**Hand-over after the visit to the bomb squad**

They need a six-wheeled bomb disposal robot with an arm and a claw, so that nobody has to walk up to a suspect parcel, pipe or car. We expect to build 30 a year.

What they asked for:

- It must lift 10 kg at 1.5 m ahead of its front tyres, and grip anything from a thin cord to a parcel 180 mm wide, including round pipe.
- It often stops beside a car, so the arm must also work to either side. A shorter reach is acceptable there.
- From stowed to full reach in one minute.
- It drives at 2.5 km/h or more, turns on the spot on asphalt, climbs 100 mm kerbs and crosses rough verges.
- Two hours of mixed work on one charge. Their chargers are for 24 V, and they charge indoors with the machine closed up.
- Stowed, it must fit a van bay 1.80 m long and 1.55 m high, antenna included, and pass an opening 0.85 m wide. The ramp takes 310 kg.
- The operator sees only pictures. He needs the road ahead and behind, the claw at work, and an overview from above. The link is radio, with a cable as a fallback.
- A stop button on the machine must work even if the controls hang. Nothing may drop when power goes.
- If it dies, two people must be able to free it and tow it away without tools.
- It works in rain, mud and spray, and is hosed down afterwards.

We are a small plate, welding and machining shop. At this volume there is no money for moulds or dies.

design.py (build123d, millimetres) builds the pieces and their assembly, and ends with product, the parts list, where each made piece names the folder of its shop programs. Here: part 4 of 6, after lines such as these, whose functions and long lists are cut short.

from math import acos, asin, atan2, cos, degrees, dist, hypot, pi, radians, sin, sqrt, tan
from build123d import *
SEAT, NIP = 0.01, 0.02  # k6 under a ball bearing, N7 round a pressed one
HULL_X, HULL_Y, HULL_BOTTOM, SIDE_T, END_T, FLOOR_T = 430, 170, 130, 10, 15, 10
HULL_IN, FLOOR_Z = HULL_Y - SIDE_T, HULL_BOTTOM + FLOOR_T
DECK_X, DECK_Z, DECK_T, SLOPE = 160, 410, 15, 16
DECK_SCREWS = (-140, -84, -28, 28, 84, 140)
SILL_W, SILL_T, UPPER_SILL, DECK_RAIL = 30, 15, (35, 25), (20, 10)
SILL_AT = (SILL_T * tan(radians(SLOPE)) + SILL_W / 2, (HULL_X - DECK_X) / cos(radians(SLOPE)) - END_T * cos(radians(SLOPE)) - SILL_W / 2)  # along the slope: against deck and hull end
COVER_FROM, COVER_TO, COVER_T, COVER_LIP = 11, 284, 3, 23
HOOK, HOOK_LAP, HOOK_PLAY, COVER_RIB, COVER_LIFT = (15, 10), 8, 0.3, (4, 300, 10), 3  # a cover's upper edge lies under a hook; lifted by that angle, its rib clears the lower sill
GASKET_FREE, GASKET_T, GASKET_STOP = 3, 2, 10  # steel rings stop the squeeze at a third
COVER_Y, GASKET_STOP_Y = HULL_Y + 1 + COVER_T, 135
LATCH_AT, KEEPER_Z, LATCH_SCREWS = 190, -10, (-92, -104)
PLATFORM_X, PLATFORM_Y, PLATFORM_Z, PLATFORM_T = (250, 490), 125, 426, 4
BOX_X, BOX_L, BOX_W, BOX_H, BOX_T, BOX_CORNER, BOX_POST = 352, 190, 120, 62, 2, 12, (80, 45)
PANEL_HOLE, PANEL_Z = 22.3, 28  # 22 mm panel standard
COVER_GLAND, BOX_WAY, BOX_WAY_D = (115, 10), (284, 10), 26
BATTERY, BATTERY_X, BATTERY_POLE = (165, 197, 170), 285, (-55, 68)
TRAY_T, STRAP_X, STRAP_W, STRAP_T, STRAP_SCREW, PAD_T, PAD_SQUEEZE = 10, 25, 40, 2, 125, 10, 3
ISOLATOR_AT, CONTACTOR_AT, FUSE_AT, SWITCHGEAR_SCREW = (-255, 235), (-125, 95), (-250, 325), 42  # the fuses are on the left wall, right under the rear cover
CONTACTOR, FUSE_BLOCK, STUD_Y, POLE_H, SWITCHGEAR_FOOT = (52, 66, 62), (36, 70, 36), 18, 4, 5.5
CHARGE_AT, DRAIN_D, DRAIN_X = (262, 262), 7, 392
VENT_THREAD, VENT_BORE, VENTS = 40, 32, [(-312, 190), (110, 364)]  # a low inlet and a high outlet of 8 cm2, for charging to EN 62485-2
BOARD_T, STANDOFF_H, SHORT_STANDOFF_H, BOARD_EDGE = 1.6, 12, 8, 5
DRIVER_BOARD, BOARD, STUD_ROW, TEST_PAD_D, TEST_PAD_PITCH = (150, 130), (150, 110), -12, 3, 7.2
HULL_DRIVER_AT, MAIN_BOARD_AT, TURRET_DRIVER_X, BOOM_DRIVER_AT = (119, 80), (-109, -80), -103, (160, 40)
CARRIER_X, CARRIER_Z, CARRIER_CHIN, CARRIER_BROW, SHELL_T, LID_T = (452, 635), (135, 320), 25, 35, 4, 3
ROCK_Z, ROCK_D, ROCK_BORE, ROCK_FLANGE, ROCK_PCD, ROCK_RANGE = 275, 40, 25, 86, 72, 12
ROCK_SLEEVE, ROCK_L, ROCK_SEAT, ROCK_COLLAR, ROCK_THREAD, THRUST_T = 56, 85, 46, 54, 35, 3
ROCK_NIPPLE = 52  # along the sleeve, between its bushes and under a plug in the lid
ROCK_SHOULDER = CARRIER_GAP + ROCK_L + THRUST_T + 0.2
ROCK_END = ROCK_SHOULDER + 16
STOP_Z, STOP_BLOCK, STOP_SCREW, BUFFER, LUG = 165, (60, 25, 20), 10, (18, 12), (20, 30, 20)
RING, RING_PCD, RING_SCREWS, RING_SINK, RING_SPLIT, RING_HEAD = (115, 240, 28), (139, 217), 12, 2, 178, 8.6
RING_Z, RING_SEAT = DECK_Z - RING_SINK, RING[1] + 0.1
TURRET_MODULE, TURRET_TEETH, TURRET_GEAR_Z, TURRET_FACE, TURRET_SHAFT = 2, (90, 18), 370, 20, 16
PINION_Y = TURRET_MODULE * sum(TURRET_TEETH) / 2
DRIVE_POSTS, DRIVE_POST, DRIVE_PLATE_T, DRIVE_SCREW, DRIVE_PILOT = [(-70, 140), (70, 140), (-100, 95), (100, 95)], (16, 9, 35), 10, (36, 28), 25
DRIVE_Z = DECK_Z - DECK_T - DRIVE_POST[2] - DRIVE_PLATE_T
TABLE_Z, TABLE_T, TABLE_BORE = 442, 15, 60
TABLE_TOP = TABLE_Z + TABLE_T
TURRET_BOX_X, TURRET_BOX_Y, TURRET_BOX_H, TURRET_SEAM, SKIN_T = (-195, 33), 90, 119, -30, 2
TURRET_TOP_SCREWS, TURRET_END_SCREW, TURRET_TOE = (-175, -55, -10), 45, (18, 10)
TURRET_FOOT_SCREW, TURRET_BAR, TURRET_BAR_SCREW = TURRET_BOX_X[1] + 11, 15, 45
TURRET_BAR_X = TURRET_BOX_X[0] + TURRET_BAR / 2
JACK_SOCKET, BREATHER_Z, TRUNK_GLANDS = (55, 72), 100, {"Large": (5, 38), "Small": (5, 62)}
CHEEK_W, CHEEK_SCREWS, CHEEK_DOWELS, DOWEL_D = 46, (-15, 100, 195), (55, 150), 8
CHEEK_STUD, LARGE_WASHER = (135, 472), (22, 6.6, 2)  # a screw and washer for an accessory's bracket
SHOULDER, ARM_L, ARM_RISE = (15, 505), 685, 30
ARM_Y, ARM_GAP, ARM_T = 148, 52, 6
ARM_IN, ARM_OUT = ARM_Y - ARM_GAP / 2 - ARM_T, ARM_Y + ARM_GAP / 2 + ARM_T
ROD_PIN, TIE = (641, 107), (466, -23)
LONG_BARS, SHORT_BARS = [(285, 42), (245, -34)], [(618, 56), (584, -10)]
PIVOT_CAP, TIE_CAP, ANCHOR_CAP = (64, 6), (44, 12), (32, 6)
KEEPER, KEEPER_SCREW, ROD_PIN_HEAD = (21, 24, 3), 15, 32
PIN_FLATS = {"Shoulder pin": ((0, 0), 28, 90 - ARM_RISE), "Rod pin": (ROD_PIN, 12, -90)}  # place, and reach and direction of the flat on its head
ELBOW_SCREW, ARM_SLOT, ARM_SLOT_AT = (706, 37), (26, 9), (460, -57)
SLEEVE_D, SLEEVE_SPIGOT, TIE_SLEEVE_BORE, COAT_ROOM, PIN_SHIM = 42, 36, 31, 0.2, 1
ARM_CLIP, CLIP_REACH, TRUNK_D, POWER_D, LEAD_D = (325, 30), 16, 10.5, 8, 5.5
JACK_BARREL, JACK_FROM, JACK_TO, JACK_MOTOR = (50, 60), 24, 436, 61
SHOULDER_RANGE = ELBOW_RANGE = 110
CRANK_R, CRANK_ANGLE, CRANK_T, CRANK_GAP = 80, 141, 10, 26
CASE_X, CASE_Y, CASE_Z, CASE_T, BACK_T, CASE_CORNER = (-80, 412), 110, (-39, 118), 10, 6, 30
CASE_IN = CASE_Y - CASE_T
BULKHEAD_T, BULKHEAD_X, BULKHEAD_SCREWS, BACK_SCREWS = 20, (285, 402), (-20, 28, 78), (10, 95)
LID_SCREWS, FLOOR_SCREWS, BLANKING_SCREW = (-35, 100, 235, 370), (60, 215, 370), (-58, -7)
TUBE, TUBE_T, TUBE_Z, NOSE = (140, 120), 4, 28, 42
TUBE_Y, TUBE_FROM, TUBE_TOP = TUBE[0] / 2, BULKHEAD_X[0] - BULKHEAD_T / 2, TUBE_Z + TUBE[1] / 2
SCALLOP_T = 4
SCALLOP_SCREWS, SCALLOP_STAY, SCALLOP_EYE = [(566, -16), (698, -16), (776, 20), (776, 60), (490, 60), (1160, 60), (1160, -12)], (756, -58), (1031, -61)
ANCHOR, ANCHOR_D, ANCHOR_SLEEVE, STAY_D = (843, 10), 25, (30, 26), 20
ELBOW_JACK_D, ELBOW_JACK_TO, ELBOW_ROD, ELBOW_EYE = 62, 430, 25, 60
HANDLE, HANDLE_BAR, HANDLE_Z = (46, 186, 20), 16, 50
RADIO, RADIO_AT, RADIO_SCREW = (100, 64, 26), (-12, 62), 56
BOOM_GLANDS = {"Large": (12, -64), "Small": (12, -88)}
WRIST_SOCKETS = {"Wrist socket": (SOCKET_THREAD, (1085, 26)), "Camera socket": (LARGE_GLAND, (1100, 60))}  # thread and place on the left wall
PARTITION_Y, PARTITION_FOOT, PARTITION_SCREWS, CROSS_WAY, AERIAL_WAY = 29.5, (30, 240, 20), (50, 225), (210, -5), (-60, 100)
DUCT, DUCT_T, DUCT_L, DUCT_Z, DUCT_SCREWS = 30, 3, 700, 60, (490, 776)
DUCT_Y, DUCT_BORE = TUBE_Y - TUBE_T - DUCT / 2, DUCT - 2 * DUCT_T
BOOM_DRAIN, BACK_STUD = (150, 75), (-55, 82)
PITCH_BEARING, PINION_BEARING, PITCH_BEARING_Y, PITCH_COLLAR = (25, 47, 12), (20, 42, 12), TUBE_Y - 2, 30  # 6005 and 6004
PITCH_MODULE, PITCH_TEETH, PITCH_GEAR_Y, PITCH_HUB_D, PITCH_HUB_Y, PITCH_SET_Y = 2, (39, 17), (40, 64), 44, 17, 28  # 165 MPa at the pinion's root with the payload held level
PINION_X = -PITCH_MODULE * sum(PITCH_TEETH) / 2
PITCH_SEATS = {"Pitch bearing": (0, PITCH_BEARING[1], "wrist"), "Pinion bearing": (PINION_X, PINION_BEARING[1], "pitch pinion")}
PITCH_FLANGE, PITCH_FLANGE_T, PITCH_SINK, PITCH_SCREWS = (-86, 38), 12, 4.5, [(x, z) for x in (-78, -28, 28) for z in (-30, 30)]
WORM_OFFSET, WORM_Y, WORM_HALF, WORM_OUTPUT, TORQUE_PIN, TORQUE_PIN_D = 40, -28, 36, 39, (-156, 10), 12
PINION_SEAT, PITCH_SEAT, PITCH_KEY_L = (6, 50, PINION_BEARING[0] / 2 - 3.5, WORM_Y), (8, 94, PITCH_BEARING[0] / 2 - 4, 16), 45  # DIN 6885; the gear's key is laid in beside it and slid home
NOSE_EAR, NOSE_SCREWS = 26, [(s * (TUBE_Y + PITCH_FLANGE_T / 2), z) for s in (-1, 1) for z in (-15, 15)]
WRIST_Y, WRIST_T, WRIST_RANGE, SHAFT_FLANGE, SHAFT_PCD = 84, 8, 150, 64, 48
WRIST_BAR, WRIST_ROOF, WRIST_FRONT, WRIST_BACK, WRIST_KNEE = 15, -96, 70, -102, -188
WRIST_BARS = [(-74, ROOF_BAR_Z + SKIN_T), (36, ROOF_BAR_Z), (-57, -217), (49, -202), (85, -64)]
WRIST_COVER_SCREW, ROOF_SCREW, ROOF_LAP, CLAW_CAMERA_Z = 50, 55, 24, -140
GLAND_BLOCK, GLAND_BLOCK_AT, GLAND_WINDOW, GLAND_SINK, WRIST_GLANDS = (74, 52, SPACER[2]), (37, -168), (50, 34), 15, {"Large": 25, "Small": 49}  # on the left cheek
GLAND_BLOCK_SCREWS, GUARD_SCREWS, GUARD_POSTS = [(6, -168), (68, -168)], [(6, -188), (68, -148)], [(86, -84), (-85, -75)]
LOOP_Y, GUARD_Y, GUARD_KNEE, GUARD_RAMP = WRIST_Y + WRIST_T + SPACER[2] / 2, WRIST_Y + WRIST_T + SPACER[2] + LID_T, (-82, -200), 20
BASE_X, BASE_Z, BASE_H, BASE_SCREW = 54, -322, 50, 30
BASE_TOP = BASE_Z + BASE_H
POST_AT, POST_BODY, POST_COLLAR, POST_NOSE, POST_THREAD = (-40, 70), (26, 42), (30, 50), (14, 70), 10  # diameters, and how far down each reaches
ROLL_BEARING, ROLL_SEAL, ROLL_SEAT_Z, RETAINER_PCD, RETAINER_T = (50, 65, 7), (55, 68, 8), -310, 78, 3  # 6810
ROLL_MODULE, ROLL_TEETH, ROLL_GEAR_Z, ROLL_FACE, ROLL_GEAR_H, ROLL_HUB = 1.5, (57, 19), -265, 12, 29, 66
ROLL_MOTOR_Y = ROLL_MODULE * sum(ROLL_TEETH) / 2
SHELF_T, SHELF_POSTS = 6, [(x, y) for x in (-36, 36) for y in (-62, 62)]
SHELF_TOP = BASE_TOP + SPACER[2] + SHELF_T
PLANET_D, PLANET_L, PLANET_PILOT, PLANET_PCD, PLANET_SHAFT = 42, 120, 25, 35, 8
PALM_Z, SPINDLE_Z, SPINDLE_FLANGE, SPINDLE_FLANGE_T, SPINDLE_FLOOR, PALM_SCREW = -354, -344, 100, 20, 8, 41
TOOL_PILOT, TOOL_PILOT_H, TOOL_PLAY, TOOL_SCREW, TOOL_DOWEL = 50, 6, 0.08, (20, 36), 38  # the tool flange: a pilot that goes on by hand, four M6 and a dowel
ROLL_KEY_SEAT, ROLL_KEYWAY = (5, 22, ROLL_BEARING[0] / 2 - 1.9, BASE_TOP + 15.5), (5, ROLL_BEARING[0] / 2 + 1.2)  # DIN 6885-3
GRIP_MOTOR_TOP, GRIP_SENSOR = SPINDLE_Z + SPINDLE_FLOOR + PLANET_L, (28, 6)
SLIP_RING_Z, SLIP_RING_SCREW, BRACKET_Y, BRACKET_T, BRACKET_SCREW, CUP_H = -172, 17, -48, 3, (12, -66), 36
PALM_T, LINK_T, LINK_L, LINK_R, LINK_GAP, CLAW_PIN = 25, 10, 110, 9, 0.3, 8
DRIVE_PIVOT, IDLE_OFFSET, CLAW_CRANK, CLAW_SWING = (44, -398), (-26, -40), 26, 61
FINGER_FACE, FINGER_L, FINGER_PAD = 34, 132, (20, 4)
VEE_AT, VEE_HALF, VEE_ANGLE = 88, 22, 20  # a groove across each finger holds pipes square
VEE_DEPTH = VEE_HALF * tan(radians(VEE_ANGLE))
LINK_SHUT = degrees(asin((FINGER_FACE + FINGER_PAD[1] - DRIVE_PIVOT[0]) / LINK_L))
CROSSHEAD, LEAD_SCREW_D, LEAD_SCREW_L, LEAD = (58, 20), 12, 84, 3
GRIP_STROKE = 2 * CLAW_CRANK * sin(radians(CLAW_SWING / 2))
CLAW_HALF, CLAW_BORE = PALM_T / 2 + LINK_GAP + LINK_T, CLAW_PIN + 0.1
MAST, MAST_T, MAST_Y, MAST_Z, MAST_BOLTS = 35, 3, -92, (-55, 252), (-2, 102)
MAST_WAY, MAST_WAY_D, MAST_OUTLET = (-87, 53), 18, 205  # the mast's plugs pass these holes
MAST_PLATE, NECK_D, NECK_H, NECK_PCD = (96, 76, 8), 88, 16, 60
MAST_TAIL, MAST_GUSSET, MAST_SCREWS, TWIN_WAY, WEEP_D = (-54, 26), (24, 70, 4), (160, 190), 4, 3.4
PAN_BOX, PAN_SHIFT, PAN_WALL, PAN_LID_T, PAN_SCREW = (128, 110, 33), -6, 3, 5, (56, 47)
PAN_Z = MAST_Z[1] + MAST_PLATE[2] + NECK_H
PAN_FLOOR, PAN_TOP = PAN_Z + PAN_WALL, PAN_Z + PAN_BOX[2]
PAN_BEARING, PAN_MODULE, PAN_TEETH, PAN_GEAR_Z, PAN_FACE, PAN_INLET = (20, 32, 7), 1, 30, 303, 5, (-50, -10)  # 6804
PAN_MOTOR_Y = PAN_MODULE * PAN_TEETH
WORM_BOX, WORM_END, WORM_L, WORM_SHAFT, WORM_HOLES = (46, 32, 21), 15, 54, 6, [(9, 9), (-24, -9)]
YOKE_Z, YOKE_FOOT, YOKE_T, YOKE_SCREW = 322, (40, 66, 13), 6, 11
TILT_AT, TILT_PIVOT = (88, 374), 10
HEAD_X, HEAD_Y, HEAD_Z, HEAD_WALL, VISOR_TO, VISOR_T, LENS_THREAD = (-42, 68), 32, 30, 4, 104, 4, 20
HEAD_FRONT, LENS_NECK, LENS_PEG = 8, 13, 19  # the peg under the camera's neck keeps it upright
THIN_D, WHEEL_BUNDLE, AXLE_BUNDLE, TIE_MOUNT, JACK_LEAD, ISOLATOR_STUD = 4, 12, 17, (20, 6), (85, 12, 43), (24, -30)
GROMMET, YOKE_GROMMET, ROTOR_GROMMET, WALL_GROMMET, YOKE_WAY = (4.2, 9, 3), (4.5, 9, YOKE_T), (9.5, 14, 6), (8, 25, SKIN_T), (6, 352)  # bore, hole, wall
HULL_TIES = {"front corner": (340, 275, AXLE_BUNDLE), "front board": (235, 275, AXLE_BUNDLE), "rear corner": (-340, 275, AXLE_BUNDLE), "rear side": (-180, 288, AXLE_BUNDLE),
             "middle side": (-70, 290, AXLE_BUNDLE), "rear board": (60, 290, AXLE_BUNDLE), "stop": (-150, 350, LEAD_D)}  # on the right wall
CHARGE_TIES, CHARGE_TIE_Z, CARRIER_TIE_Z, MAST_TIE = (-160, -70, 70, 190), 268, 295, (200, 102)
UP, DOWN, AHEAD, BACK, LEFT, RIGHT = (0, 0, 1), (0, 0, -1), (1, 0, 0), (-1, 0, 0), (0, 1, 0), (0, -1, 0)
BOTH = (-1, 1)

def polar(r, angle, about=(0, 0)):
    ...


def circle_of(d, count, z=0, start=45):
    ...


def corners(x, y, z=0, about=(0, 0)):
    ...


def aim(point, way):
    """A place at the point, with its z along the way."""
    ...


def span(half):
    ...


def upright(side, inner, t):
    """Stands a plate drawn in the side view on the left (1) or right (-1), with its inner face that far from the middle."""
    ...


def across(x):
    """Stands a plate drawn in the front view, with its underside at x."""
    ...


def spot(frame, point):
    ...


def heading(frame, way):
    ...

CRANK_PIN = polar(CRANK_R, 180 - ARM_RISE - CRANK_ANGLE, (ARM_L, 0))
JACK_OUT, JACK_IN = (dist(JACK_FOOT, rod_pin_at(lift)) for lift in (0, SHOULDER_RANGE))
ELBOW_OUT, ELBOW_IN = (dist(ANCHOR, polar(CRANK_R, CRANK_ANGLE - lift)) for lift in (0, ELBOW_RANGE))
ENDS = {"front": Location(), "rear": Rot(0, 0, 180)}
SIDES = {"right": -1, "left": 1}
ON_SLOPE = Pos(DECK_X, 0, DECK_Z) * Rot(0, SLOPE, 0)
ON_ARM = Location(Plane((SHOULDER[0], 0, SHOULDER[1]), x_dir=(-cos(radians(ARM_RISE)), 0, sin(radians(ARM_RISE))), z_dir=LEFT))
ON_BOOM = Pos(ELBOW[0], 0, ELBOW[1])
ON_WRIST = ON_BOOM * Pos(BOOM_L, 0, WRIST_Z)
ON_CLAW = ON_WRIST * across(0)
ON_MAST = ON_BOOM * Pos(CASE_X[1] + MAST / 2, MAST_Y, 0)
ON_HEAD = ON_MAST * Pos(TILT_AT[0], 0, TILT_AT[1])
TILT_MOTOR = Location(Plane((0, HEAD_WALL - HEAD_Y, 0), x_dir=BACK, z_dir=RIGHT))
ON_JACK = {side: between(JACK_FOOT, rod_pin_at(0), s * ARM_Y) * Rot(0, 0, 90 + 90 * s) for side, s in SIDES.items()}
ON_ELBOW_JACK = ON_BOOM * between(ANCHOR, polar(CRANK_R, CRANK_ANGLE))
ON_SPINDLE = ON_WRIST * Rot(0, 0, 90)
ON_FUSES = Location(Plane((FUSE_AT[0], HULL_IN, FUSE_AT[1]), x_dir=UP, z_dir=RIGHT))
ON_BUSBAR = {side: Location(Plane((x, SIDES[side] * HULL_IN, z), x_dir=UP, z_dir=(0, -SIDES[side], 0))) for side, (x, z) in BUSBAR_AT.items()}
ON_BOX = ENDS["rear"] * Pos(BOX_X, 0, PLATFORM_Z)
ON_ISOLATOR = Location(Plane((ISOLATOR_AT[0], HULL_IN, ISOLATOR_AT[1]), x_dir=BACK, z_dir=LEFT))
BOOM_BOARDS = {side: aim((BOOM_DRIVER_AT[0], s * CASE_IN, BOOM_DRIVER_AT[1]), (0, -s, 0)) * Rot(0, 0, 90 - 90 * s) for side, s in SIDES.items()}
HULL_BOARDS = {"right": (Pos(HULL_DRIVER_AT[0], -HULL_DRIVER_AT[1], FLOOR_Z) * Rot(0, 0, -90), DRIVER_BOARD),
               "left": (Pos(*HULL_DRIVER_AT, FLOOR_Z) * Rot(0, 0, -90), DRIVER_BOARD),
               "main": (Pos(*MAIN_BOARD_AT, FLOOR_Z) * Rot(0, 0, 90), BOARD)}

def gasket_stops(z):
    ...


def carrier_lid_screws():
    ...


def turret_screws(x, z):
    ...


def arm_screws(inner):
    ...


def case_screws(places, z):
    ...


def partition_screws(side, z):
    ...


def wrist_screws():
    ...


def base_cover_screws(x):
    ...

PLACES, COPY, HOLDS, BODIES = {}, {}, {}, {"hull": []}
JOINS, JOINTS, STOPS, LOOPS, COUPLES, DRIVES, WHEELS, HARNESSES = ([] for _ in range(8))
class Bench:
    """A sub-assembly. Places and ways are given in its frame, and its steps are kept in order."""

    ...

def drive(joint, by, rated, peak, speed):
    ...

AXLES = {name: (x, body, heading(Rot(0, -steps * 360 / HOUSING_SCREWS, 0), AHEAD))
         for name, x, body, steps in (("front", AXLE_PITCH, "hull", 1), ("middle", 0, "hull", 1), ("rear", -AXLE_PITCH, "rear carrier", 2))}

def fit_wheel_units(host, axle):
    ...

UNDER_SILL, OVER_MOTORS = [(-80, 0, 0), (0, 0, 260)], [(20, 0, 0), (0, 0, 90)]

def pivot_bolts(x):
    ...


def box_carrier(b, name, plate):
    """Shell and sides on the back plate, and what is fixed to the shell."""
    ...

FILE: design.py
def build_rear_carrier(host):
    back, on, pivot = CARRIER_X[0], host.at(ENDS["rear"]), Pos(0, 0, ROCK_Z) * across(HULL_X)
    pin = on.put("Rocking pin", pivot, AHEAD)
    on.grommet("rear axle grommet", (HULL_X - 10, 0, ROCK_Z), BACK, "Axle grommet", path=UNDER_SILL, join=("press", pin))
    on.fit("Cap screw M8x25", pivot_bolts(HULL_X - END_T), BACK, path=UNDER_SILL)
    on.put("Stop block", Pos(0, 0, STOP_Z) * across(HULL_X), AHEAD)
    on.fit("Cap screw M6x30", [(HULL_X - END_T, s * STOP_SCREW, STOP_Z) for s in BOTH], BACK, path=UNDER_SILL)
    buffers = {s: on.fit("Rubber buffer", [(HULL_X + STOP_BLOCK[2] / 2, s * STOP_BLOCK[0] / 2, STOP_Z)], (0, s, 0), 20)[0] for s in BOTH}

    b = Bench("rear carrier", ENDS["rear"], "rear carrier")
    plate = b.put("Carrier back", across(back))
    for s in BOTH:
        met = Pos(0, s * (STOP_BLOCK[0] / 2 + BUFFER[1] + LUG[0] / 2), STOP_Z - ROCK_Z) * across(back)
        lug = b.put("Stop lug", Pos(0, 0, ROCK_Z) * Rot(s * ROCK_RANGE, 0, 0) * met, BACK, join=("weld", plate))
        STOPS.append({"joint": "rear rock", "at": -s * ROCK_RANGE, "between": [lug, buffers[s]]})
    box_carrier(b, "rear", plate)
    bushed = Bench("rocking sleeve", ENDS["rear"] * Pos(0, 0, ROCK_Z) * across(back), b.body)
    tube = bushed.put("Rocking sleeve", Location())
    bushed.fit("Rocking bush", [(0, 0, 0)], DOWN, join=("press", tube))
    bushed.fit("Rocking bush", [(0, 0, ROCK_L)], UP, join=("press", tube))
    bushed.fit("Grease nipple", [(0, ROCK_SLEEVE / 2, ROCK_NIPPLE)], LEFT)
    b.take(bushed, path=[(25, 0, 0), (0, 0, 100)])
    b.fit("Button screw M8x30", pivot_bolts(back), BACK)
    b.joint("rear rock", "hull", b.body, (back + ROCK_L / 2, 0, ROCK_Z), AHEAD, range=span(ROCK_RANGE), holds_by="load")
    fit_wheel_units(b, "rear")
    on.take(b, AHEAD, 130)
    on.put("Thrust washer", pivot * Pos(0, 0, ROCK_SHOULDER), path=OVER_MOTORS)
    on.put("Shaft nut", pivot * Pos(0, 0, ROCK_SHOULDER + THRUST_T), path=OVER_MOTORS)
    on.grommet("rear fork", (HULL_X + ROCK_END, 0, ROCK_Z), AHEAD, "Axle grommet", path=OVER_MOTORS, join=("press", pin))


def fit_hull_electrics(b):
    for name, (place, size) in HULL_BOARDS.items():
        COPY[name + " board"] = b.board("Main board" if name == "main" else "Driver board", place, size, path=[(0, 0, 150), (0, -80, 0), (0, 0, 200)])
    for name, (x, z, bundle) in HULL_TIES.items():
        b.tie(name + " tie", COPY["right side"], (x, -HULL_IN, z), LEFT, AHEAD, bundle, path=[(0, 20, 5), (-x, 0, 0), (0, 0, 200)])
    for k, x in enumerate(CHARGE_TIES, 1):
        b.tie(f"charge tie {k}", COPY["left side"], (x, HULL_IN, CHARGE_TIE_Z), RIGHT, AHEAD, THIN_D, path=[(0, -20, 20), (-x, 0, 0), (0, 0, 200)])
    b.put("Contactor", Pos(*CONTACTOR_AT, FLOOR_Z), path=[(0, 0, 150), (80, 0, 0), (0, 0, 200)])
    b.fit("Button screw M4x10", [(CONTACTOR_AT[0], CONTACTOR_AT[1] + s * SWITCHGEAR_SCREW, FLOOR_Z + SWITCHGEAR_FOOT) for s in BOTH], UP)
    b.put("Fuse block", ON_FUSES, RIGHT)
    b.at(ON_FUSES).fit("Button screw M4x10", [(0, s * SWITCHGEAR_SCREW, SWITCHGEAR_FOOT) for s in BOTH], UP)
    for side, place in ON_BUSBAR.items():
        on, from_above = b.at(place), [(0, 0, 45), (0, -60, 0), (200, 0, 0)]
        COPY[side + " busbar"] = on.put("Busbar", Location(), path=from_above)
        on.fit("Button screw M4x10", [(0, s * SWITCHGEAR_SCREW, SWITCHGEAR_FOOT) for s in BOTH], UP, path=from_above)
    b.put("Isolator", ON_ISOLATOR, path=[(0, -100, 0), (0, 0, 200)])
    b.fit("Panel nut", [(ISOLATOR_AT[0], HULL_Y, ISOLATOR_AT[1])], LEFT)
    b.through_panel("Charge socket", "Panel nut", aim((CHARGE_AT[0], HULL_Y, CHARGE_AT[1]), LEFT), SIDE_T)
    for x, z in VENTS:
        b.through_panel("Battery vent", "Vent nut", aim((x, HULL_Y, z), LEFT), SIDE_T)
    b.fit("Drain valve", [(s * DRAIN_X, 0, HULL_BOTTOM) for s in BOTH], DOWN)


def fit_batteries(b):
    for name, end in ENDS.items():
        on = b.at(end * Pos(BATTERY_X, 0, FLOOR_Z))
        COPY[name + " battery"] = on.put("Battery", Location(), UP, 300)
        padded = Bench(name + " battery strap", on.frame)
        strap = padded.put("Battery strap", Pos(STRAP_X, 0, TRAY_T))
        padded.put("Battery pad", Pos(STRAP_X, 0, BATTERY[2] - PAD_SQUEEZE), DOWN, 180, join=("glue", strap))
        on.take(padded, UP, 300)
        on.fit("Button screw M6x10", [(STRAP_X, s * STRAP_SCREW, TRAY_T + STRAP_T) for s in BOTH], UP, 30)


def build_deck(host):
    b = Bench("deck")
    b.put("Deck", Pos(0, 0, DECK_Z - DECK_T))
    b.unit("Slewing outer ring", "Slewing inner ring", Pos(0, 0, RING_Z), (None, "turret"), UP)
    b.fit("Cap screw M8x30", circle_of(RING_PCD[1], RING_SCREWS, RING_Z + RING[2] - RING_HEAD), UP)
    gear = b.put("Turret gear", Pos(0, 0, TURRET_GEAR_Z) * Rot(0, 0, 90), DOWN, body="turret")
    b.fit("Cap screw M8x50", circle_of(RING_PCD[0], RING_SCREWS // 2, TURRET_GEAR_Z, 135), DOWN, 80, body="turret")
    d = Bench("turret drive", Pos(0, 0, DRIVE_Z))
    d.put("Drive plate", Location())
    motor = d.step([d.copy("Turret gearmotor", Pos(0, PINION_Y, 0)), d.copy("Turret gearmotor shaft", Pos(0, PINION_Y, 0), "turret pinion")], DOWN)
    d.tie("gearbox tie", motor[0], (0, PINION_Y - 62, -45), RIGHT, UP, POWER_D)
    d.fit("Button screw M6x20", corners(*DRIVE_SCREW, DRIVE_PLATE_T, (0, PINION_Y)), UP)
    pinion = d.put("Turret pinion", Pos(0, PINION_Y, TURRET_GEAR_Z - 1 - DRIVE_Z), UP, body="turret pinion")
    d.fit("Circlip 16", [(0, PINION_Y, TURRET_GEAR_Z + TURRET_FACE + 1 - DRIVE_Z)], UP, body="turret pinion")
    b.put("Drive post", [Pos(x, y, DRIVE_Z + DRIVE_PLATE_T) for x, y in DRIVE_POSTS], DOWN)
    b.take(d, DOWN)
    b.fit("Cap screw M8x60", [(x, y, DECK_Z) for x, y in DRIVE_POSTS], UP, 90)
    host.take(b, path=[(0, 0, 25), (-20, 0, 0), (0, 0, 160)])  # the motor dips under the deck rail
    host.fit("Cap screw M5x25", [(x, s * (HULL_Y - SIDE_T / 2), DECK_Z) for x in DECK_SCREWS for s in BOTH], UP)
    b.joint("turret", "hull", "turret", (0, 0, RING_Z + RING[2] / 2), UP, range=span(100))
    b.joint("turret pinion", "hull", "turret pinion", (0, PINION_Y, DRIVE_Z - 10), UP)
    COUPLES.append({"follows": "turret pinion", "drive": "turret", "ratio": -TURRET_TEETH[0] / TURRET_TEETH[1], "between": [pinion, gear]})
    drive("turret", motor, 150, 300, 12)  # the clutch slips at the peak, so a knock on the claw puts no more than 3.6 kN on the teeth


def build_turret(host):
    b = Bench("turret", body="turret")
    table = b.put("Turntable", Pos(0, 0, TABLE_Z))
    b.put("Dowel", [Pos(x, s * ARM_Y, TABLE_TOP - 12) for x in CHEEK_DOWELS for s in BOTH], UP, join=("press", table))
    for s in BOTH:
        cheek = b.put("Shoulder cheek", Pos(0, s * ARM_Y, 0) * Rot(90, 0, 0), UP)
        for k in BOTH:
            b.fit("Pivot bush", [(SHOULDER[0], s * ARM_Y + k * CHEEK_W / 2, SHOULDER[1])], (0, k, 0), 30, join=("press", cheek))
        for piece, t in (("Large washer", 0), ("Button screw M6x16", LARGE_WASHER[2])):
            b.fit(piece, [(CHEEK_STUD[0], s * (ARM_Y + CHEEK_W / 2 + t), CHEEK_STUD[1])], (0, s, 0))
    b.fit("Countersunk screw M10x30", [(x, s * ARM_Y, TABLE_Z) for x in CHEEK_SCREWS for s in BOTH], DOWN)
    on = host.at(Pos(0, 0, TABLE_TOP), "turret")
    on.put("Pilot ring", Pos(0, 0, RING_Z + RING[2] - TABLE_TOP), UP)
    on.take(b, UP)
    on.fit("Cap screw M8x35", circle_of(RING_PCD[0], RING_SCREWS), UP)


def fit_turret_box(host):
    on = host.at(Pos(0, 0, TABLE_TOP), "turret")
    on.put("Turret bar", Pos(TURRET_BAR_X, 0, TURRET_BAR / 2), UP)
    on.fit("Cap screw M5x25", [(TURRET_BAR_X, s * TURRET_BAR_SCREW, TURRET_BAR) for s in BOTH], UP)
    on.put("Turret wall", [upright(s, TURRET_BOX_Y - SIDE_T, SIDE_T) for s in BOTH], UP, 140)
    on.fit("Cap screw M5x20", turret_screws(TURRET_FOOT_SCREW, TURRET_TOE[1]), UP, 30)
    for s in BOTH:
        on.fit("Cap screw M5x20", [(TURRET_BAR_X, s * TURRET_BOX_Y, TURRET_BAR / 2)], (0, s, 0), 30)
    COPY["turret board"] = on.board("Shoulder board", Pos(TURRET_DRIVER_X, 0, 0), BOARD)
    front, top = TURRET_BOX_X[1] + SKIN_T, TURRET_BOX_H + SKIN_T
    on.put("Turret front", Location(), UP, 140)
    on.fit("Button screw M4x10", turret_screws(TURRET_TOP_SCREWS[2], top), UP)
    on.fit("Button screw M4x10", turret_screws(front, TURRET_END_SCREW), AHEAD)
    for size, at in TRUNK_GLANDS.items():
        on.gland(f"{size.lower()} trunk gland", size, (*at, top), UP, SKIN_T)
    for side, s in SIDES.items():
        COPY[side + " jack socket"] = on.through_panel("Jack socket", "Large lock nut", aim((front, s * JACK_SOCKET[0], JACK_SOCKET[1]), AHEAD), SKIN_T)
    on.tie("turret tie", "Turret front-1", (TURRET_BOX_X[1], 0, 50), BACK, UP, POWER_D, path=[(-90, 0, 0), (0, 0, 100)])
    on.through_panel("Breather", "Small lock nut", aim((front, 0, BREATHER_Z), AHEAD), SKIN_T)


def fit_caps(b, piece, size, points, way, travel=40):
    b.fit(piece, points, way, travel)
    b.fit("Countersunk screw M8x20" if size[1] < 10 else "Countersunk screw M8x25", [tuple(Vector(p) + Vector(way) * size[1]) for p in points], way, travel)


def fit_kept_pin(arm, piece, side):
    """A pin from outside a lower arm, and the keeper that stops it from turning in the plates."""
    at, flat, angle = PIN_FLATS[piece]
    b = arm.at(ON_ARM * Location(Plane((*at, side * ARM_OUT), x_dir=(*polar(1, angle), 0), z_dir=(0, 0, side))), "lower arm")
    b.put(piece, Location(), UP, 80)
    b.put("Pin keeper", Pos(flat, 0, 0), UP, 20)
    b.fit("Button screw M5x10", [(flat + KEEPER_SCREW, 0, KEEPER[2])], UP, 20)
    return b


def lower_arm(side):
    b, s = Bench(side + " lower arm", ON_ARM, "lower arm"), SIDES[side]
    out, back = (0, 0, s), (0, 0, -s)
    b.put("Inner arm plate", Pos(0, 0, s * (ARM_IN + ARM_T / 2)))
    for piece, places in (("Long arm bar", LONG_BARS), ("Short arm bar", SHORT_BARS)):
        b.put(piece, [Pos(x, y, s * ARM_Y) * Rot(90 - 90 * s, 0, 0) for x, y in places], out)
    b.fit("Button screw M5x16", [(x, y, s * ARM_IN) for x, y in arm_screws(inner=True)], back)
    b.fit("Arm sleeve", [(*p, s * ARM_Y) for p in (TIE, (ARM_L, 0))], out)
    b.put("Outer arm plate", Pos(0, 0, s * (ARM_OUT - ARM_T / 2)), out)
    b.fit("Button screw M5x16", [(x, y, s * ARM_OUT) for x, y in arm_screws(inner=False)], out)
    b.fit("Button screw M5x8", [(*ELBOW_SCREW, s * ARM_OUT)], out)  # it stops up a thread for accessories
    if s < 0:
        x, y = ARM_CLIP
        b.hold("arm clip", (x, y, TRUNK_D / 2 + 2.5 - ARM_IN), AHEAD, by=b.put("Cable clip", Pos(x, y, -ARM_IN), back))
        b.fit("Button screw M5x8", [(x, y - CLIP_REACH, 2 - ARM_IN)], back)
    return b


def build_lower_arms(host):
    cranks = Bench("elbow cranks", ON_ARM, "lower arm")
    right = cranks.put("Elbow crank", Pos(0, 0, -(CRANK_GAP + CRANK_T) / 2))
    sleeves = cranks.put("Crank sleeve", [Pos(*TIE, 0), Pos(ARM_L, 0, 0)], UP, join=("press", right))
    cranks.put("Elbow crank", Pos(0, 0, (CRANK_GAP + CRANK_T) / 2), UP, join=("press", *sleeves))

    b = Bench("lower arms", ON_ARM, "lower arm")  # stacked on the tie pin, on the bench
    b.put("Cross pin", Pos(*TIE, 0))
    fit_caps(b, "Tie cap", TIE_CAP, [(*TIE, -ARM_OUT)], DOWN)
    b.take(lower_arm("right"), UP, 380)
    b.put("Tie sleeve", aim((*TIE, -ARM_IN), UP), UP, 320)
    b.take(cranks, UP, 220)
    b.put("Tie sleeve", aim((*TIE, ARM_IN), DOWN), UP, 180)
    b.take(lower_arm("left"), UP)
    fit_caps(b, "Tie cap", TIE_CAP, [(*TIE, ARM_OUT)], UP)

    on = host.at(ON_ARM, "lower arm")
    on.take(b, AHEAD, 140)
    for s in BOTH:
        fit_kept_pin(on, "Shoulder pin", s).fit("Grease nipple", [(0, 0, PIVOT_CAP[1])], UP)
        fit_caps(on, "Pivot cap", PIVOT_CAP, [(0, 0, s * ARM_IN)], (0, 0, -s))
    on.joint("shoulder", "turret", "lower arm", (0, 0, 0), UP, range=(0, SHOULDER_RANGE))


def clip_pin(b, grip):
    """Below a pin's head: a shim that is chosen to suit what it grips, and its circlip."""
    b.fit("Pin shim", [(0, 0, -grip)], DOWN, 10)
    b.fit("Circlip 16", [(0, 0, -grip - PIN_SHIM)], DOWN, 10)


def fit_clevis_pin(host, middle, way, grip, body):
    b = host.at(host.frame * aim(middle, way) * Pos(0, 0, grip / 2), body)
    b.put("Clevis pin", Location(), UP, grip + 16)
    clip_pin(b, grip)


def fit_shoulder_jacks(host):
    for side, s in SIDES.items():
        case, rod = side + " jack", side + " jack rod"
        b = host.at(ON_JACK[side])
        COPY[case] = b.unit("Shoulder jack", "Shoulder jack rod", Location(), (case, rod), (0, s, 0), 70)
        fit_clevis_pin(b, (0, 0, 0), BACK, CHEEK_W, "turret")
        clip_pin(fit_kept_pin(b, "Rod pin", s), ARM_OUT - ARM_IN)
        b.joint(case + " swing", "turret", case, (0, 0, 0), AHEAD)
        b.joint(case + " stroke", case, rod, (0, 0, JACK_TO - 15), DOWN, "slide", range=(0, JACK_OUT - JACK_IN))
        b.loop([rod, "lower arm"], (0, 0, JACK_OUT), AHEAD)
    drive("shoulder", COPY["right jack"], 1100, 1400, 6)


def fit_pitch_drive(boom):
    b = boom.at(ON_WRIST)
    motor = b.step([b.copy("Pitch gearmotor", Pos(PINION_X, WORM_Y, 0)), b.copy("Pitch gearmotor output", aim((PINION_X, WORM_Y, 0), LEFT), "pitch pinion")],
                   path=[(0, 2, 0), (330, 0, 0)])
    keyed = Bench("pitch pinion", ON_WRIST * aim((PINION_X, 0, 0), LEFT), "pitch pinion")
    pinion = keyed.put("Pitch pinion", Location())
    keyed.put("Pinion key", Pos(PINION_SEAT[2], 0, PINION_SEAT[3]), AHEAD)
    b.take(keyed, LEFT, 170)
    b.put("Torque pin", aim((TORQUE_PIN[0], COAT_ROOM / 2, TORQUE_PIN[1]), LEFT), RIGHT, 150)
    gear = b.put("Pitch gear", aim((0, 0, 0), LEFT), body="wrist", path=[(0, -3, 0), (100, 0, 0)])  # it is held through the open nose while the wrist's shaft goes in
    for side, s in SIDES.items():
        seated = Bench(side + " pitch flange", ON_WRIST * aim((0, s * TUBE_Y, 0), (0, s, 0)), "boom")
        flange = seated.put("Pitch flange", Location())
        for name, (x, _, body) in PITCH_SEATS.items():
            JOINS.append([seated.bearing(name, Pos(x, 0, PITCH_BEARING_Y - TUBE_Y), body, DOWN)[0], flange, "press"])
        b.take(seated, (0, s, 0))
        b.at(seated.frame).fit("Cap screw M4x12", [(x, y, PITCH_FLANGE_T - PITCH_SINK) for x, y in PITCH_SCREWS], UP)
    b.fit("Circlip 20", [(PINION_X, PITCH_BEARING_Y + PINION_BEARING[2], 0)], LEFT, body="pitch pinion")
    return motor, [pinion, gear]

def build_boom(host):
    b = Bench("boom", ON_BOOM, "boom")
    back, low = CASE_X[0], CASE_Z[0]
    tube = b.put("Boom tube", Location())
    bulkheads = {x: b.put("Bulkhead", across(x), BACK, 160, join=("weld", tube)) for x in BULKHEAD_X[::-1]}  # TIG welded
    for end, x in zip(("rear", "front"), BULKHEAD_X):
        face = x - BULKHEAD_T / 2
        grommet = b.put("Bulkhead grommet", aim((face, *MAST_WAY), BACK), BACK, 20, join=("press", bulkheads[x]))
        for name, s in (("pan", -1), ("head", 1)):
            b.hold(f"{name} {end} bulkhead", (face + 2, MAST_WAY[0] + s * TWIN_WAY, MAST_WAY[1]), AHEAD, by=grommet)
    into_duct = [(x, DUCT_Z) for x in DUCT_SCREWS]
    b.put("Left scalloped plate", upright(1, TUBE_Y, SCALLOP_T), LEFT)
    b.fit("Button screw M4x8", [(x, TUBE_Y + SCALLOP_T, z) for x, z in SCALLOP_SCREWS if (x, z) not in into_duct], LEFT)
    COPY["duct"] = b.put("Cable duct", Pos(0, DUCT_Y, DUCT_Z), BACK, DUCT_L + 20)  # cables are pushed through it from the open nose, and need no tie in the tube
    b.fit("Button screw M4x12", [(x, TUBE_Y + SCALLOP_T, z) for x, z in into_duct], LEFT)
    b.fit("Duct bush", [(TUBE_FROM + DUCT_L, DUCT_Y, DUCT_Z)], AHEAD, 20, join=("press", COPY["duct"]))
    on_jack = Bench("elbow jack", ON_ELBOW_JACK)  # its lead is tied along it on the bench
    jack = on_jack.unit("Elbow jack", "Elbow jack rod", Location(), ("elbow jack", "elbow jack rod"))
    b.take(on_jack, BACK, 620)
    b.put("Anchor sleeve", [aim((ANCHOR[0], s * (TUBE_Y - TUBE_T), ANCHOR[1]), (0, -s, 0)) for s in BOTH], AHEAD, 520)
    b.put("Anchor pin", aim((ANCHOR[0], 0, ANCHOR[1]), LEFT), RIGHT, 170)
    for piece, (_, (x, z)) in WRIST_SOCKETS.items():
        b.fit(piece, [(x, TUBE_Y, z)], LEFT)
    motor, mesh = fit_pitch_drive(b)
    b.put("Right scalloped plate", upright(-1, TUBE_Y, SCALLOP_T), RIGHT)
    b.fit("Button screw M4x8", [(x, -TUBE_Y - SCALLOP_T, z) for x, z in SCALLOP_SCREWS], RIGHT)
    b.put("Boom stay", aim((SCALLOP_STAY[0], 0, SCALLOP_STAY[1]), LEFT), DOWN)
    for s in BOTH:
        b.fit("Button screw M8x16", [(SCALLOP_STAY[0], s * (TUBE_Y + SCALLOP_T), SCALLOP_STAY[1])], (0, s, 0))
        fit_caps(b, "Anchor cap", ANCHOR_CAP, [(ANCHOR[0], s * (TUBE_Y + SCALLOP_T), ANCHOR[1])], (0, s, 0))
    for side, s in SIDES.items():
        plate = Bench(side + " elbow plate", ON_BOOM, "boom")
        sheet = plate.put(f"{side.title()} elbow plate", upright(s, CASE_IN, CASE_T))
        plate.fit("Button screw M8x16", [(BLANKING_SCREW[0], s * CASE_Y, BLANKING_SCREW[1])], (0, s, 0))  # it stops up a thread for accessories
        plate.put("Elbow bush", Location(Plane((0, s * CASE_Y, 0), x_dir=DOWN, z_dir=(0, s, 0))), (0, s, 0), join=("press", sheet))
        plate.fit("Grease nipple", [(0, s * (CASE_Y - CASE_T / 2), low)], DOWN)
        COPY[side + " boom board"] = plate.board("Boom board", BOOM_BOARDS[side], BOARD, "Short standoff", SHORT_STANDOFF_H)
        if s > 0:
            plate.put("Radio", aim((RADIO_AT[0], CASE_IN, RADIO_AT[1]), RIGHT), RIGHT)
            plate.fit("Button screw M3x8", [(RADIO_AT[0] + k * RADIO_SCREW, CASE_IN - 3, RADIO_AT[1]) for k in BOTH], RIGHT)
        b.take(plate, (0, s, 0))
        b.fit("Button screw M8x25", [(x, s * CASE_Y, z) for x in BULKHEAD_X for z in BULKHEAD_SCREWS], (0, s, 0))
    floor = Bench("boom floor", ON_BOOM, "boom")
    floor.put("Boom floor", Location())
    for s in BOTH:
        floor.through_panel("Drain valve", "Small lock nut", aim((BOOM_DRAIN[0], s * BOOM_DRAIN[1], low - LID_T), DOWN), LID_T)
    b.take(floor, DOWN)
    b.fit("Button screw M5x12", case_screws(FLOOR_SCREWS, low - LID_T), DOWN, 20)
    for size, at in BOOM_GLANDS.items():
        b.gland(f"{size.lower()} boom gland", size, (*at, low - LID_T), DOWN, LID_T)
    in_partition = lambda at, s: (at[0], s * (PARTITION_Y + SKIN_T), at[1])
    for side, s in SIDES.items():
        b.put(f"{side.title()} partition", Location(), UP, 180)
        b.fit("Button screw M4x8", partition_screws(s, low + SKIN_T), UP, 180)
        for name, at in (("cross", CROSS_WAY), ("aerial", AERIAL_WAY)):
            b.grommet(f"{side} {name} grommet", in_partition(at, s), (0, s, 0), "Wall grommet")
    b.fit("Duct bush", [(TUBE_FROM - SKIN_T, DUCT_Y, DUCT_Z)], BACK, 20, join=("press", COPY["duct"], "Left partition-1"))
    b.tie("mast tie", "Right partition-1", in_partition(MAST_TIE, -1), RIGHT, AHEAD, LEAD_D)
    b.grommet("jack grommet", (TUBE_FROM - SKIN_T, -DUCT_Y, DUCT_Z), BACK, "Wall grommet")
    rear = Bench("boom back", ON_BOOM, "boom")
    rear.put("Boom back", across(back - BACK_T))
    rear.put("Boom handle", Pos(back - BACK_T, 0, HANDLE_Z), BACK)
    rear.fit("Button screw M6x10", [(back - BACK_T, *BACK_STUD)], BACK)  # it stops up a thread for accessories
    rear.fit("Button screw M6x16", [(back, s * (HANDLE[1] - HANDLE_BAR) / 2, HANDLE_Z + HANDLE[2] / 2) for s in BOTH], AHEAD)

    on = host.at(ON_BOOM, "boom")
    on.take(b, UP, 200)
    arm = host.at(ON_ARM, "lower arm")
    arm.put("Cross pin", Pos(ARM_L, 0, 0), DOWN, 380)
    for s in BOTH:
        fit_caps(arm, "Pivot cap", PIVOT_CAP, [(ARM_L, 0, s * ARM_OUT)], (0, 0, s))
    fit_clevis_pin(arm, (*CRANK_PIN, 0), DOWN, CRANK_GAP + 2 * CRANK_T, "lower arm")
    for s in BOTH:
        on.fit("Blind grommet", [in_partition(polar(CRANK_R, CRANK_ANGLE), s)], (0, s, 0), 20)
    on.take(rear, BACK)
    on.fit("Button screw M5x16", [(back - BACK_T, s * (CASE_Y - CASE_T / 2), z) for s in BOTH for z in BACK_SCREWS], BACK)
    b.joint("elbow", "lower arm", "boom", (0, 0, 0), RIGHT, range=(0, ELBOW_RANGE))
    on_jack.joint("elbow jack swing", "boom", "elbow jack", (0, 0, 0), AHEAD)
    on_jack.joint("elbow jack stroke", "elbow jack", "elbow jack rod", (0, 0, ELBOW_JACK_TO - 15), DOWN, "slide", range=(0, ELBOW_OUT - ELBOW_IN))
    on_jack.loop(["elbow jack rod", "lower arm"], (0, 0, ELBOW_OUT), AHEAD)
    b.at(ON_WRIST).joint("wrist pitch", "boom", "wrist", (0, 0, 0), RIGHT, range=(0, WRIST_RANGE))
    b.at(ON_WRIST).joint("pitch pinion", "boom", "pitch pinion", (PINION_X, 0, 0), RIGHT)
    COUPLES.append({"follows": "pitch pinion", "drive": "wrist pitch", "ratio": -PITCH_TEETH[0] / PITCH_TEETH[1], "between": mesh})
    drive("elbow", jack, 650, 790, 5)  # 15 kN on a lever of 44 mm or more
    drive("wrist pitch", motor, 130, 200, 15)  # the payload held level asks 42 N m of the worm


def claw_eyes():
    """The left finger's pins when shut: drive pivot, crank pin, knuckle, idle pivot and idle knuckle."""
    knuckle = polar(LINK_L, LINK_SHUT - 90, DRIVE_PIVOT)
    beside = lambda p: (p[0] + IDLE_OFFSET[0], p[1] + IDLE_OFFSET[1])
    return DRIVE_PIVOT, polar(CLAW_CRANK, 180 - CLAW_SWING / 2, DRIVE_PIVOT), knuckle, beside(DRIVE_PIVOT), beside(knuckle)


def build_claw(host):
    """It comes off the spindle by four screws from below, as the lead screw is run out of the crosshead."""
    b, motor = Bench("claw", ON_WRIST, "claw"), COPY["grip motor"]
    flat, flange = b.at(ON_CLAW), b.at(ON_SPINDLE)
    pivot, crank, knuckle, idle, idle_knuckle = claw_eyes()
    flat.put("Palm", Location())
    crosshead = flat.put("Crosshead", Pos(0, crank[1], 0), LEFT, body="crosshead")
    flange.put("Claw flange", Location(), UP)
    flange.fit("Countersunk screw M6x25", [(s * PALM_SCREW, 0, SPINDLE_Z) for s in BOTH], UP)
    b.joint("claw roll", "wrist", "claw", (0, 0, ROLL_SEAT_Z + 20), UP)
    b.joint("grip", "claw", "crosshead", (0, 0, crank[1]), DOWN, "slide", range=(0, GRIP_STROKE))
    b.joint("grip screw", "claw", "grip screw", (0, 0, SPINDLE_Z + SPINDLE_FLOOR + 8), UP)
    COUPLES.append({"follows": "grip screw", "drive": "grip", "ratio": 360 / LEAD, "between": [motor[1], crosshead]})
    drive("grip", motor, 3500, 5000, 3)
    for side, s in SIDES.items():
        half = b.at(ON_CLAW * Rot(0, 90 - 90 * s, 0))
        driver, idler, finger = (f"{side} {name}" for name in ("drive link", "idle link", "finger"))
        padded = Bench(finger, half.frame * Pos(*knuckle, 0), finger)
        jaw = padded.put("Finger", Location())
        padded.put("Finger pad", aim((-FINGER_FACE, FINGER_PAD[0] / 2 + 1 - FINGER_L, 0), BACK), BACK, join=("glue", jaw))
        for k in BOTH:
            flank = Pos(VEE_DEPTH / 2 - FINGER_FACE, k * VEE_HALF / 2 - VEE_AT, 0) * Rot(0, 0, k * VEE_ANGLE)
            padded.put("Finger pad", flank * aim((0, 0, 0), BACK), heading(flank, BACK), join=("glue", jaw))
        half.take(padded, AHEAD)
        for piece, body, eyes in (("Drive link", driver, (pivot, crank, knuckle)), ("Idle link", idler, (idle, idle_knuckle))):
            for k in BOTH:
                half.put(piece, Pos(*eyes[0], k * (CLAW_HALF - LINK_T / 2)) * Rot(0, 0, LINK_SHUT), (0, 0, k), body=body)
            half.fit("Claw pin", [(*p, CLAW_HALF) for p in eyes], UP, body=body)
            half.fit("Circlip 8", [(*p, -CLAW_HALF) for p in eyes], DOWN, 20, body=body)
            half.joint(body, "claw", body, (*eyes[0], 0), UP)
        half.joint(finger, driver, finger, (*knuckle, 0), UP)
        half.loop([finger, idler], (*idle_knuckle, 0), UP)
        half.loop(["crosshead", driver], (*crank, 0), UP, type="slot", along=heading(half.frame, AHEAD))
    on = host.at(ON_SPINDLE, "claw")
    on.take(b, DOWN, 90)
    on.fit("Button screw M6x25", corners(*TOOL_SCREW, PALM_Z), DOWN, 40)


def build_wrist(host):
    b = Bench("wrist", ON_WRIST, "wrist")
    base = b.put("Wrist base", Location())
    b.put("Roll seal", aim((0, 0, BASE_Z), DOWN), DOWN, join=("press", base))
    b.fit("Accessory post", [(*POST_AT, BASE_Z)], DOWN)
    core = Bench("roll spindle", ON_SPINDLE, "claw")
    spindle = core.put("Roll spindle", Location())
    core.fit("Short dowel", [(0, TOOL_DOWEL, SPINDLE_Z + 8)], DOWN, join=("press", spindle))
    b.take(core, DOWN, 130)  # its flange stands on a ring anvil, and each bearing is pressed on by its inner ring
    lower = b.bearing("Roll bearing", Pos(0, 0, ROLL_SEAT_Z), "claw", UP)
    b.put("Roll spacer", Pos(0, 0, ROLL_SEAT_Z + ROLL_BEARING[2]), UP, 100)
    upper = b.bearing("Roll bearing", Pos(0, 0, BASE_TOP - ROLL_BEARING[2]), "claw", UP)
    JOINS.extend([spindle, rings[1], "press"] for rings in (lower, upper))
    b.put("Bearing retainer", Pos(0, 0, BASE_TOP), UP)
    b.fit("Button screw M4x10", circle_of(RETAINER_PCD, 4, BASE_TOP + RETAINER_T), UP)
    turning = b.at(ON_SPINDLE, "claw")
    COPY["grip motor"] = turning.unit("Grip gearmotor", "Grip lead screw", aim((0, 0, SPINDLE_Z + SPINDLE_FLOOR), DOWN), (None, "grip screw"), UP, 200)
    turning.fit("Cap screw M4x16", circle_of(PLANET_PCD, 4, SPINDLE_Z - TOOL_PILOT_H + 5), DOWN)
    turning.put("Roll key", Pos(ROLL_KEY_SEAT[2], 0, ROLL_KEY_SEAT[3]), AHEAD)
    geared = b.at(ON_SPINDLE * Pos(0, 0, BASE_TOP), "claw")
    gear = geared.put("Roll gear", Location(), UP, 80)
    geared.fit("Circlip 50", [(0, 0, ROLL_GEAR_H)], UP)
    b.put("Spacer", [Pos(x, y, BASE_TOP) for x, y in SHELF_POSTS], UP)
    shelf = Bench("roll drive", ON_WRIST, "wrist")
    shelf.put("Motor shelf", Pos(0, 0, SHELF_TOP))
    hung = shelf.at(ON_WRIST * aim((0, ROLL_MOTOR_Y, SHELF_TOP), DOWN))
    motor = hung.unit("Roll gearmotor", "Roll gearmotor shaft", Location(), (None, "roll pinion"), DOWN)
    hung.fit("Button screw M4x12", circle_of(PLANET_PCD, 4, SHELF_T), UP)
    pinion = hung.put("Roll pinion", Pos(0, 0, SHELF_TOP - ROLL_GEAR_Z - ROLL_FACE), UP, body="roll pinion")
    hung.fit("Circlip 8", [(0, 0, SHELF_TOP - ROLL_GEAR_Z)], UP, body="roll pinion")
    b.take(shelf, UP)
    b.fit("Button screw M5x40", [(x, y, SHELF_TOP) for x, y in SHELF_POSTS], UP)
    cup = b.put("Slip ring cup", Pos(0, 0, GRIP_MOTOR_TOP), UP, body="claw", join=("glue", COPY["grip motor"][0]))
    coupling = b.put("Rotor grommet", Pos(0, 0, GRIP_MOTOR_TOP + CUP_H), UP, body="claw", join=("glue", cup))  # it takes up the run-out
    b.put("Slip ring bracket", Location(), UP)
    b.fit("Button screw M4x8", [(s * BRACKET_SCREW[0], BRACKET_SCREW[1], SHELF_TOP + BRACKET_T) for s in BOTH], UP)
    ring = b.unit("Slip ring", "Slip ring rotor", Pos(0, 0, SLIP_RING_Z), (None, "claw"), UP)
    JOINS.append([ring[1], coupling, "press"])
    b.fit("Button screw M3x6", [(s * SLIP_RING_SCREW, 0, SLIP_RING_Z + 3) for s in BOTH], UP)
    b.put("Left wrist cheek", upright(1, WRIST_Y, WRIST_T), LEFT)
    b.put("Wrist bar", [Pos(x, 0, z) for x, z in WRIST_BARS], RIGHT)
    b.fit("Button screw M6x20", [(x, WRIST_Y + WRIST_T, z) for x, z in wrist_screws()], LEFT)
    b.put("Right wrist cheek", upright(-1, WRIST_Y, WRIST_T), RIGHT)
    b.fit("Button screw M6x20", [(x, -WRIST_Y - WRIST_T, z) for x, z in wrist_screws()], RIGHT)
    b.put("Gland block", upright(1, WRIST_Y + WRIST_T, GLAND_BLOCK[2]), LEFT)
    b.fit("Cap screw M4x16", [(x, GUARD_Y - LID_T - GLAND_SINK, z) for x, z in GLAND_BLOCK_SCREWS], LEFT)
    for size, x in WRIST_GLANDS.items():
        b.gland(f"{size.lower()} wrist gland", size, (x, LOOP_Y, GLAND_BLOCK_AT[1] + GLAND_BLOCK[1] / 2), UP)
    b.joint("roll pinion", "wrist", "roll pinion", (0, ROLL_MOTOR_Y, SHELF_TOP + 8), UP)
    COUPLES.append({"follows": "roll pinion", "drive": "claw roll", "ratio": -ROLL_TEETH[0] / ROLL_TEETH[1], "between": [pinion, gear]})
    drive("claw roll", motor, 20, 35, 60)

    on = host.at(ON_WRIST, "wrist")
    face = Bench("wrist front", ON_WRIST, "wrist")
    face.put("Wrist front cover", Location())
    face.through_panel("Claw camera", "Small lock nut", aim((WRIST_FRONT + SKIN_T, 0, CLAW_CAMERA_Z), AHEAD), SKIN_T)
    b.take(face, AHEAD, 120)
    b.put("Wrist back cover", Location(), BACK, 180)
    for s, (x, _) in zip(BOTH, WRIST_BARS):
        b.fit("Button screw M4x10", base_cover_screws(s * (BASE_X + SKIN_T)), (s, 0, 0))
        b.fit("Button screw M4x12", [(x, k * ROOF_SCREW, WRIST_ROOF + SKIN_T) for k in BOTH], UP)
    on.take(b, DOWN, 170)
    shaft = on.put("Pitch shaft", aim((0, 0, 0), LEFT), LEFT, 200)
    on.fit("Short dowel", [(x, WRIST_Y, z) for x, z, _ in circle_of(SHAFT_PCD, 2, start=90)], LEFT, join=("press", shaft))
    on.fit("Countersunk screw M6x16", [(x, WRIST_Y + WRIST_T + 8, z) for x, z, _ in circle_of(SHAFT_PCD, 4)], LEFT)
    _, seat, floor, middle = PITCH_SEAT
    on.put("Pitch key", aim((floor, middle + (seat - PITCH_KEY_L) / 2, 0), LEFT), path=[(0, PITCH_KEY_L + 1 - seat, 0), (120, 0, 0)])
    on.fit("Set screw M8x8", [(floor + 7 + 8, PITCH_SET_Y, 0)], AHEAD)
    nose = host.at(ON_WRIST, "boom")
    nose.put("Nose plate", across(NOSE), path=[(10, 0, 0), (0, 0, 160)])
    nose.fit("Button screw M5x12", [(NOSE + LID_T, y, z) for y, z in NOSE_SCREWS], AHEAD)


def build_mast(host):
    head = Bench("camera head", ON_HEAD, "camera head")
    shell = head.put("Camera head", Location())
    head.fit("Zoom camera", [(HEAD_X[1], 0, 0)], AHEAD)
    head.fit("Lens nut", [(HEAD_X[1] - HEAD_FRONT, 0, 0)], BACK, path=[(-8, 0, 0), (0, 0, 60)])
    tilt = head.step([head.copy("Camera gearmotor", TILT_MOTOR), head.copy("Tilt shaft", TILT_MOTOR * Rot(0, 0, 180), "yoke")], path=[(0, 14, 0), (0, 0, 60)])
    head.fit("Countersunk screw M3x10", [spot(TILT_MOTOR, (u, -v, HEAD_WALL)) for u, v in WORM_HOLES], RIGHT)
    head.tie("head tie", shell, (28, HEAD_Y - HEAD_WALL, 0), RIGHT, AHEAD, THIN_D, path=[(0, -5, 0), (0, 0, 50)])
    head.fit("Tilt seal", [(0, -HEAD_Y, 0)], RIGHT, join=("press", shell))

    b = Bench("pan and tilt", ON_MAST, "boom")
    housing = b.put("Pan housing", Pos(0, 0, PAN_Z))
    b.grommet("pan grommet", (*PAN_INLET, PAN_Z), DOWN)
    lower = b.bearing("Pan bearing", Pos(0, 0, PAN_FLOOR - PAN_BEARING[2]), "yoke", UP)
    top = PAN_FLOOR + WORM_BOX[2]
    pan = b.unit("Camera gearmotor", "Pan shaft", Pos(0, PAN_MOTOR_Y, top), (None, "pan pinion"), UP)
    b.fit("Button screw M3x25", [(u, PAN_MOTOR_Y + v, top) for u, v in WORM_HOLES], UP)
    pinion = b.put("Pan pinion", Pos(0, PAN_MOTOR_Y, PAN_GEAR_Z), UP, body="pan pinion", join=("glue", pan[1]))
    hub = b.put("Pan hub", Rot(0, 0, 90), UP, body="yoke", join=("press", lower[1]))
    cover = Bench("pan lid", ON_MAST, "boom")
    lid = cover.put("Pan lid", Pos(0, 0, PAN_TOP))
    upper = cover.bearing("Pan bearing", Pos(0, 0, PAN_TOP), "yoke", DOWN)
    JOINS.extend([[lower[0], housing, "press"], [upper[0], lid, "press"], [hub, upper[1], "press"]])
    b.take(cover, UP)
    b.fit("Countersunk screw M3x10", corners(*PAN_SCREW, PAN_TOP + PAN_LID_T, (PAN_SHIFT, 0)), UP)
    b.fit("Pan seal", [(0, 0, YOKE_Z - 1)], UP, join=("press", lid))
    yoke = b.at(ON_MAST, "yoke")
    yoke.put("Yoke foot", Pos(0, 0, YOKE_Z), UP)
    yoke.fit("Set screw M5x6", [(-(PAN_BEARING[0] + SEAT) / 2 - 6, 0, YOKE_Z + YOKE_FOOT[2] / 2)], BACK)
    yoke.take(head, UP)
    pivot = yoke.fit("Tilt pivot", [(TILT_AT[0], YOKE_FOOT[1] / 2, TILT_AT[1])], LEFT)
    for side, s in SIDES.items():
        yoke.put(f"{side.title()} yoke cheek", upright(s, YOKE_FOOT[1] / 2, YOKE_T), (0, s, 0))
        yoke.fit("Button screw M4x16", [(k * YOKE_SCREW, s * (YOKE_FOOT[1] / 2 + YOKE_T), YOKE_Z + YOKE_FOOT[2] / 2) for k in BOTH], (0, s, 0))
    yoke.grommet("yoke grommet", (YOKE_WAY[0], YOKE_FOOT[1] / 2 + YOKE_T, YOKE_WAY[1]), LEFT, "Yoke grommet")
    yoke.fit("Hub grommet", [(0, 0, YOKE_Z + YOKE_FOOT[2])], UP, join=("press", hub))
    yoke.fit("Pivot grommet", [(TILT_AT[0], YOKE_FOOT[1] / 2 + YOKE_T, TILT_AT[1])], LEFT, join=("press", *pivot))

    mast = Bench("mast", ON_MAST, "boom")
    post = mast.put("Mast", Location())
    plate = mast.put("Mast plate", Pos(0, 0, MAST_Z[1]), UP, join=("weld", post))  # TIG welded
    mast.put("Mast gusset", [Pos(MAST / 2, 0, MAST_Z[1]) * upright(s, MAST / 2 - MAST_GUSSET[2], MAST_GUSSET[2]) for s in BOTH], AHEAD, join=("weld", post, plate))
    mast.fit("Thumb screw", [(*MAST_TAIL, MAST_Z[1])], DOWN)  # it and the two screws take a lamp's bracket
    mast.fit("Button screw M4x6", [(0, -MAST / 2, z) for z in MAST_SCREWS], RIGHT)
    mast.grommet("mast grommet", (-MAST / 2, 0, MAST_OUTLET), BACK)
    mast.take(b, UP)
    mast.fit("Button screw M5x16", circle_of(NECK_PCD, 4, MAST_Z[1], 0), DOWN)
    on = host.at(ON_MAST, "boom")
    on.take(mast, UP, 200)
    on.fit("Button screw M6x20", [(MAST_T - MAST / 2, 0, z) for z in MAST_BOLTS], AHEAD)
    b.joint("camera pan", "boom", "yoke", (0, 0, PAN_GEAR_Z), UP, range=span(170))
    b.joint("pan pinion", "boom", "pan pinion", (0, PAN_MOTOR_Y, top - 7), UP)
    head.joint("camera tilt", "yoke", "camera head", (0, 0, 0), RIGHT, range=span(60))
    COUPLES.append({"follows": "pan pinion", "drive": "camera pan", "ratio": -1, "between": [pinion, hub]})
    drive("camera pan", pan, 2, 3, 40)
    drive("camera tilt", tilt, 2, 3, 40)
    COPY["pan motor"], COPY["tilt motor"] = pan[0], tilt[0]


def close_carriers(host):
    for name, end in ENDS.items():
        b = host.at(end, AXLES[name][1])
        b.put("Carrier lid", Location(), AHEAD, 200)
        b.fit("Button screw M5x12", carrier_lid_screws(), UP, 25)
        b.fit("Lid plug", [(CARRIER_X[0] + ROCK_NIPPLE, 0, CARRIER_Z[1] + LID_T)], UP, 20)


def fit_covers(host):
    """Hook and latches alone hold them, and they come off by hand under the stowed arm."""
    for name, end in ENDS.items():
        b = Bench(name + " cover", end)
        slope = b.at(end * ON_SLOPE)
        sheet = slope.put(f"{name.title()} cover", Location())
        for s in BOTH:
            slope.fit("Latch keeper", [(LATCH_AT, s * COVER_Y, KEEPER_Z)], (0, s, 0), join=("weld", sheet))  # TIG welded
        slope.put("Cover rib", Pos(SILL_AT[1] - SILL_W / 2 - COVER_RIB[0] / 2 - HOOK_PLAY, 0, GASKET_T), DOWN, join=("weld", sheet))
        b.put("Guard" if name == "front" else "Rear platform", Location(), UP, join=("weld", sheet))
        slope.put("Cover gasket", Pos(0, 0, GASKET_T - GASKET_FREE), DOWN, join=("glue", sheet))
        slope.fit("Gasket stop", gasket_stops(GASKET_T), DOWN, join=("glue", sheet))
        if name == "rear":
            slope.gland("cover gland", "Small", (*COVER_GLAND, GASKET_T + COVER_T), UP, COVER_T)
        on = host.at(end * ON_SLOPE)
        host.at(end).take(b, path=[heading(ON_SLOPE, (HOOK_LAP + 4, 0, 0)), (70, 0, 0), (0, 0, 100)])
        on.swung_in((COVER_FROM + HOOK_LAP - 2, 0, GASKET_T), RIGHT, COVER_LIFT)
        for s in BOTH:
            latch = host.at(end * ON_SLOPE * Location(Plane((LATCH_AT, s * HULL_Y, 0), x_dir=UP, z_dir=(0, s, 0))))
            latch.put("Toggle latch", Location(), path=[(5, 0, 0), (0, 0, 30)])
            latch.fit("Button screw M4x10", [(x, 0, 2) for x in LATCH_SCREWS], UP)
    box = Bench("rear box", ON_BOX)
    walls = box.put("Rear box", Location())
    box.put("Rear box top", Location(), UP, 70, join=("weld", walls))  # TIG welded
    box.through_panel("Stop button", "Panel nut", aim((0, -BOX_W / 2, PANEL_Z), RIGHT), BOX_T)
    box.through_panel("Tether socket", "Panel nut", aim((BOX_L / 2, 0, PANEL_Z), AHEAD), BOX_T)
    on = host.at(ON_BOX)
    on.fit("Box standoff", corners(*BOX_POST), UP)
    on.fit("Standoff nut", corners(*BOX_POST, -PLATFORM_T), DOWN, 12)
    on.take(box, UP, 70)
    on.fit("Button screw M6x10", corners(*BOX_POST, BOX_H), UP)
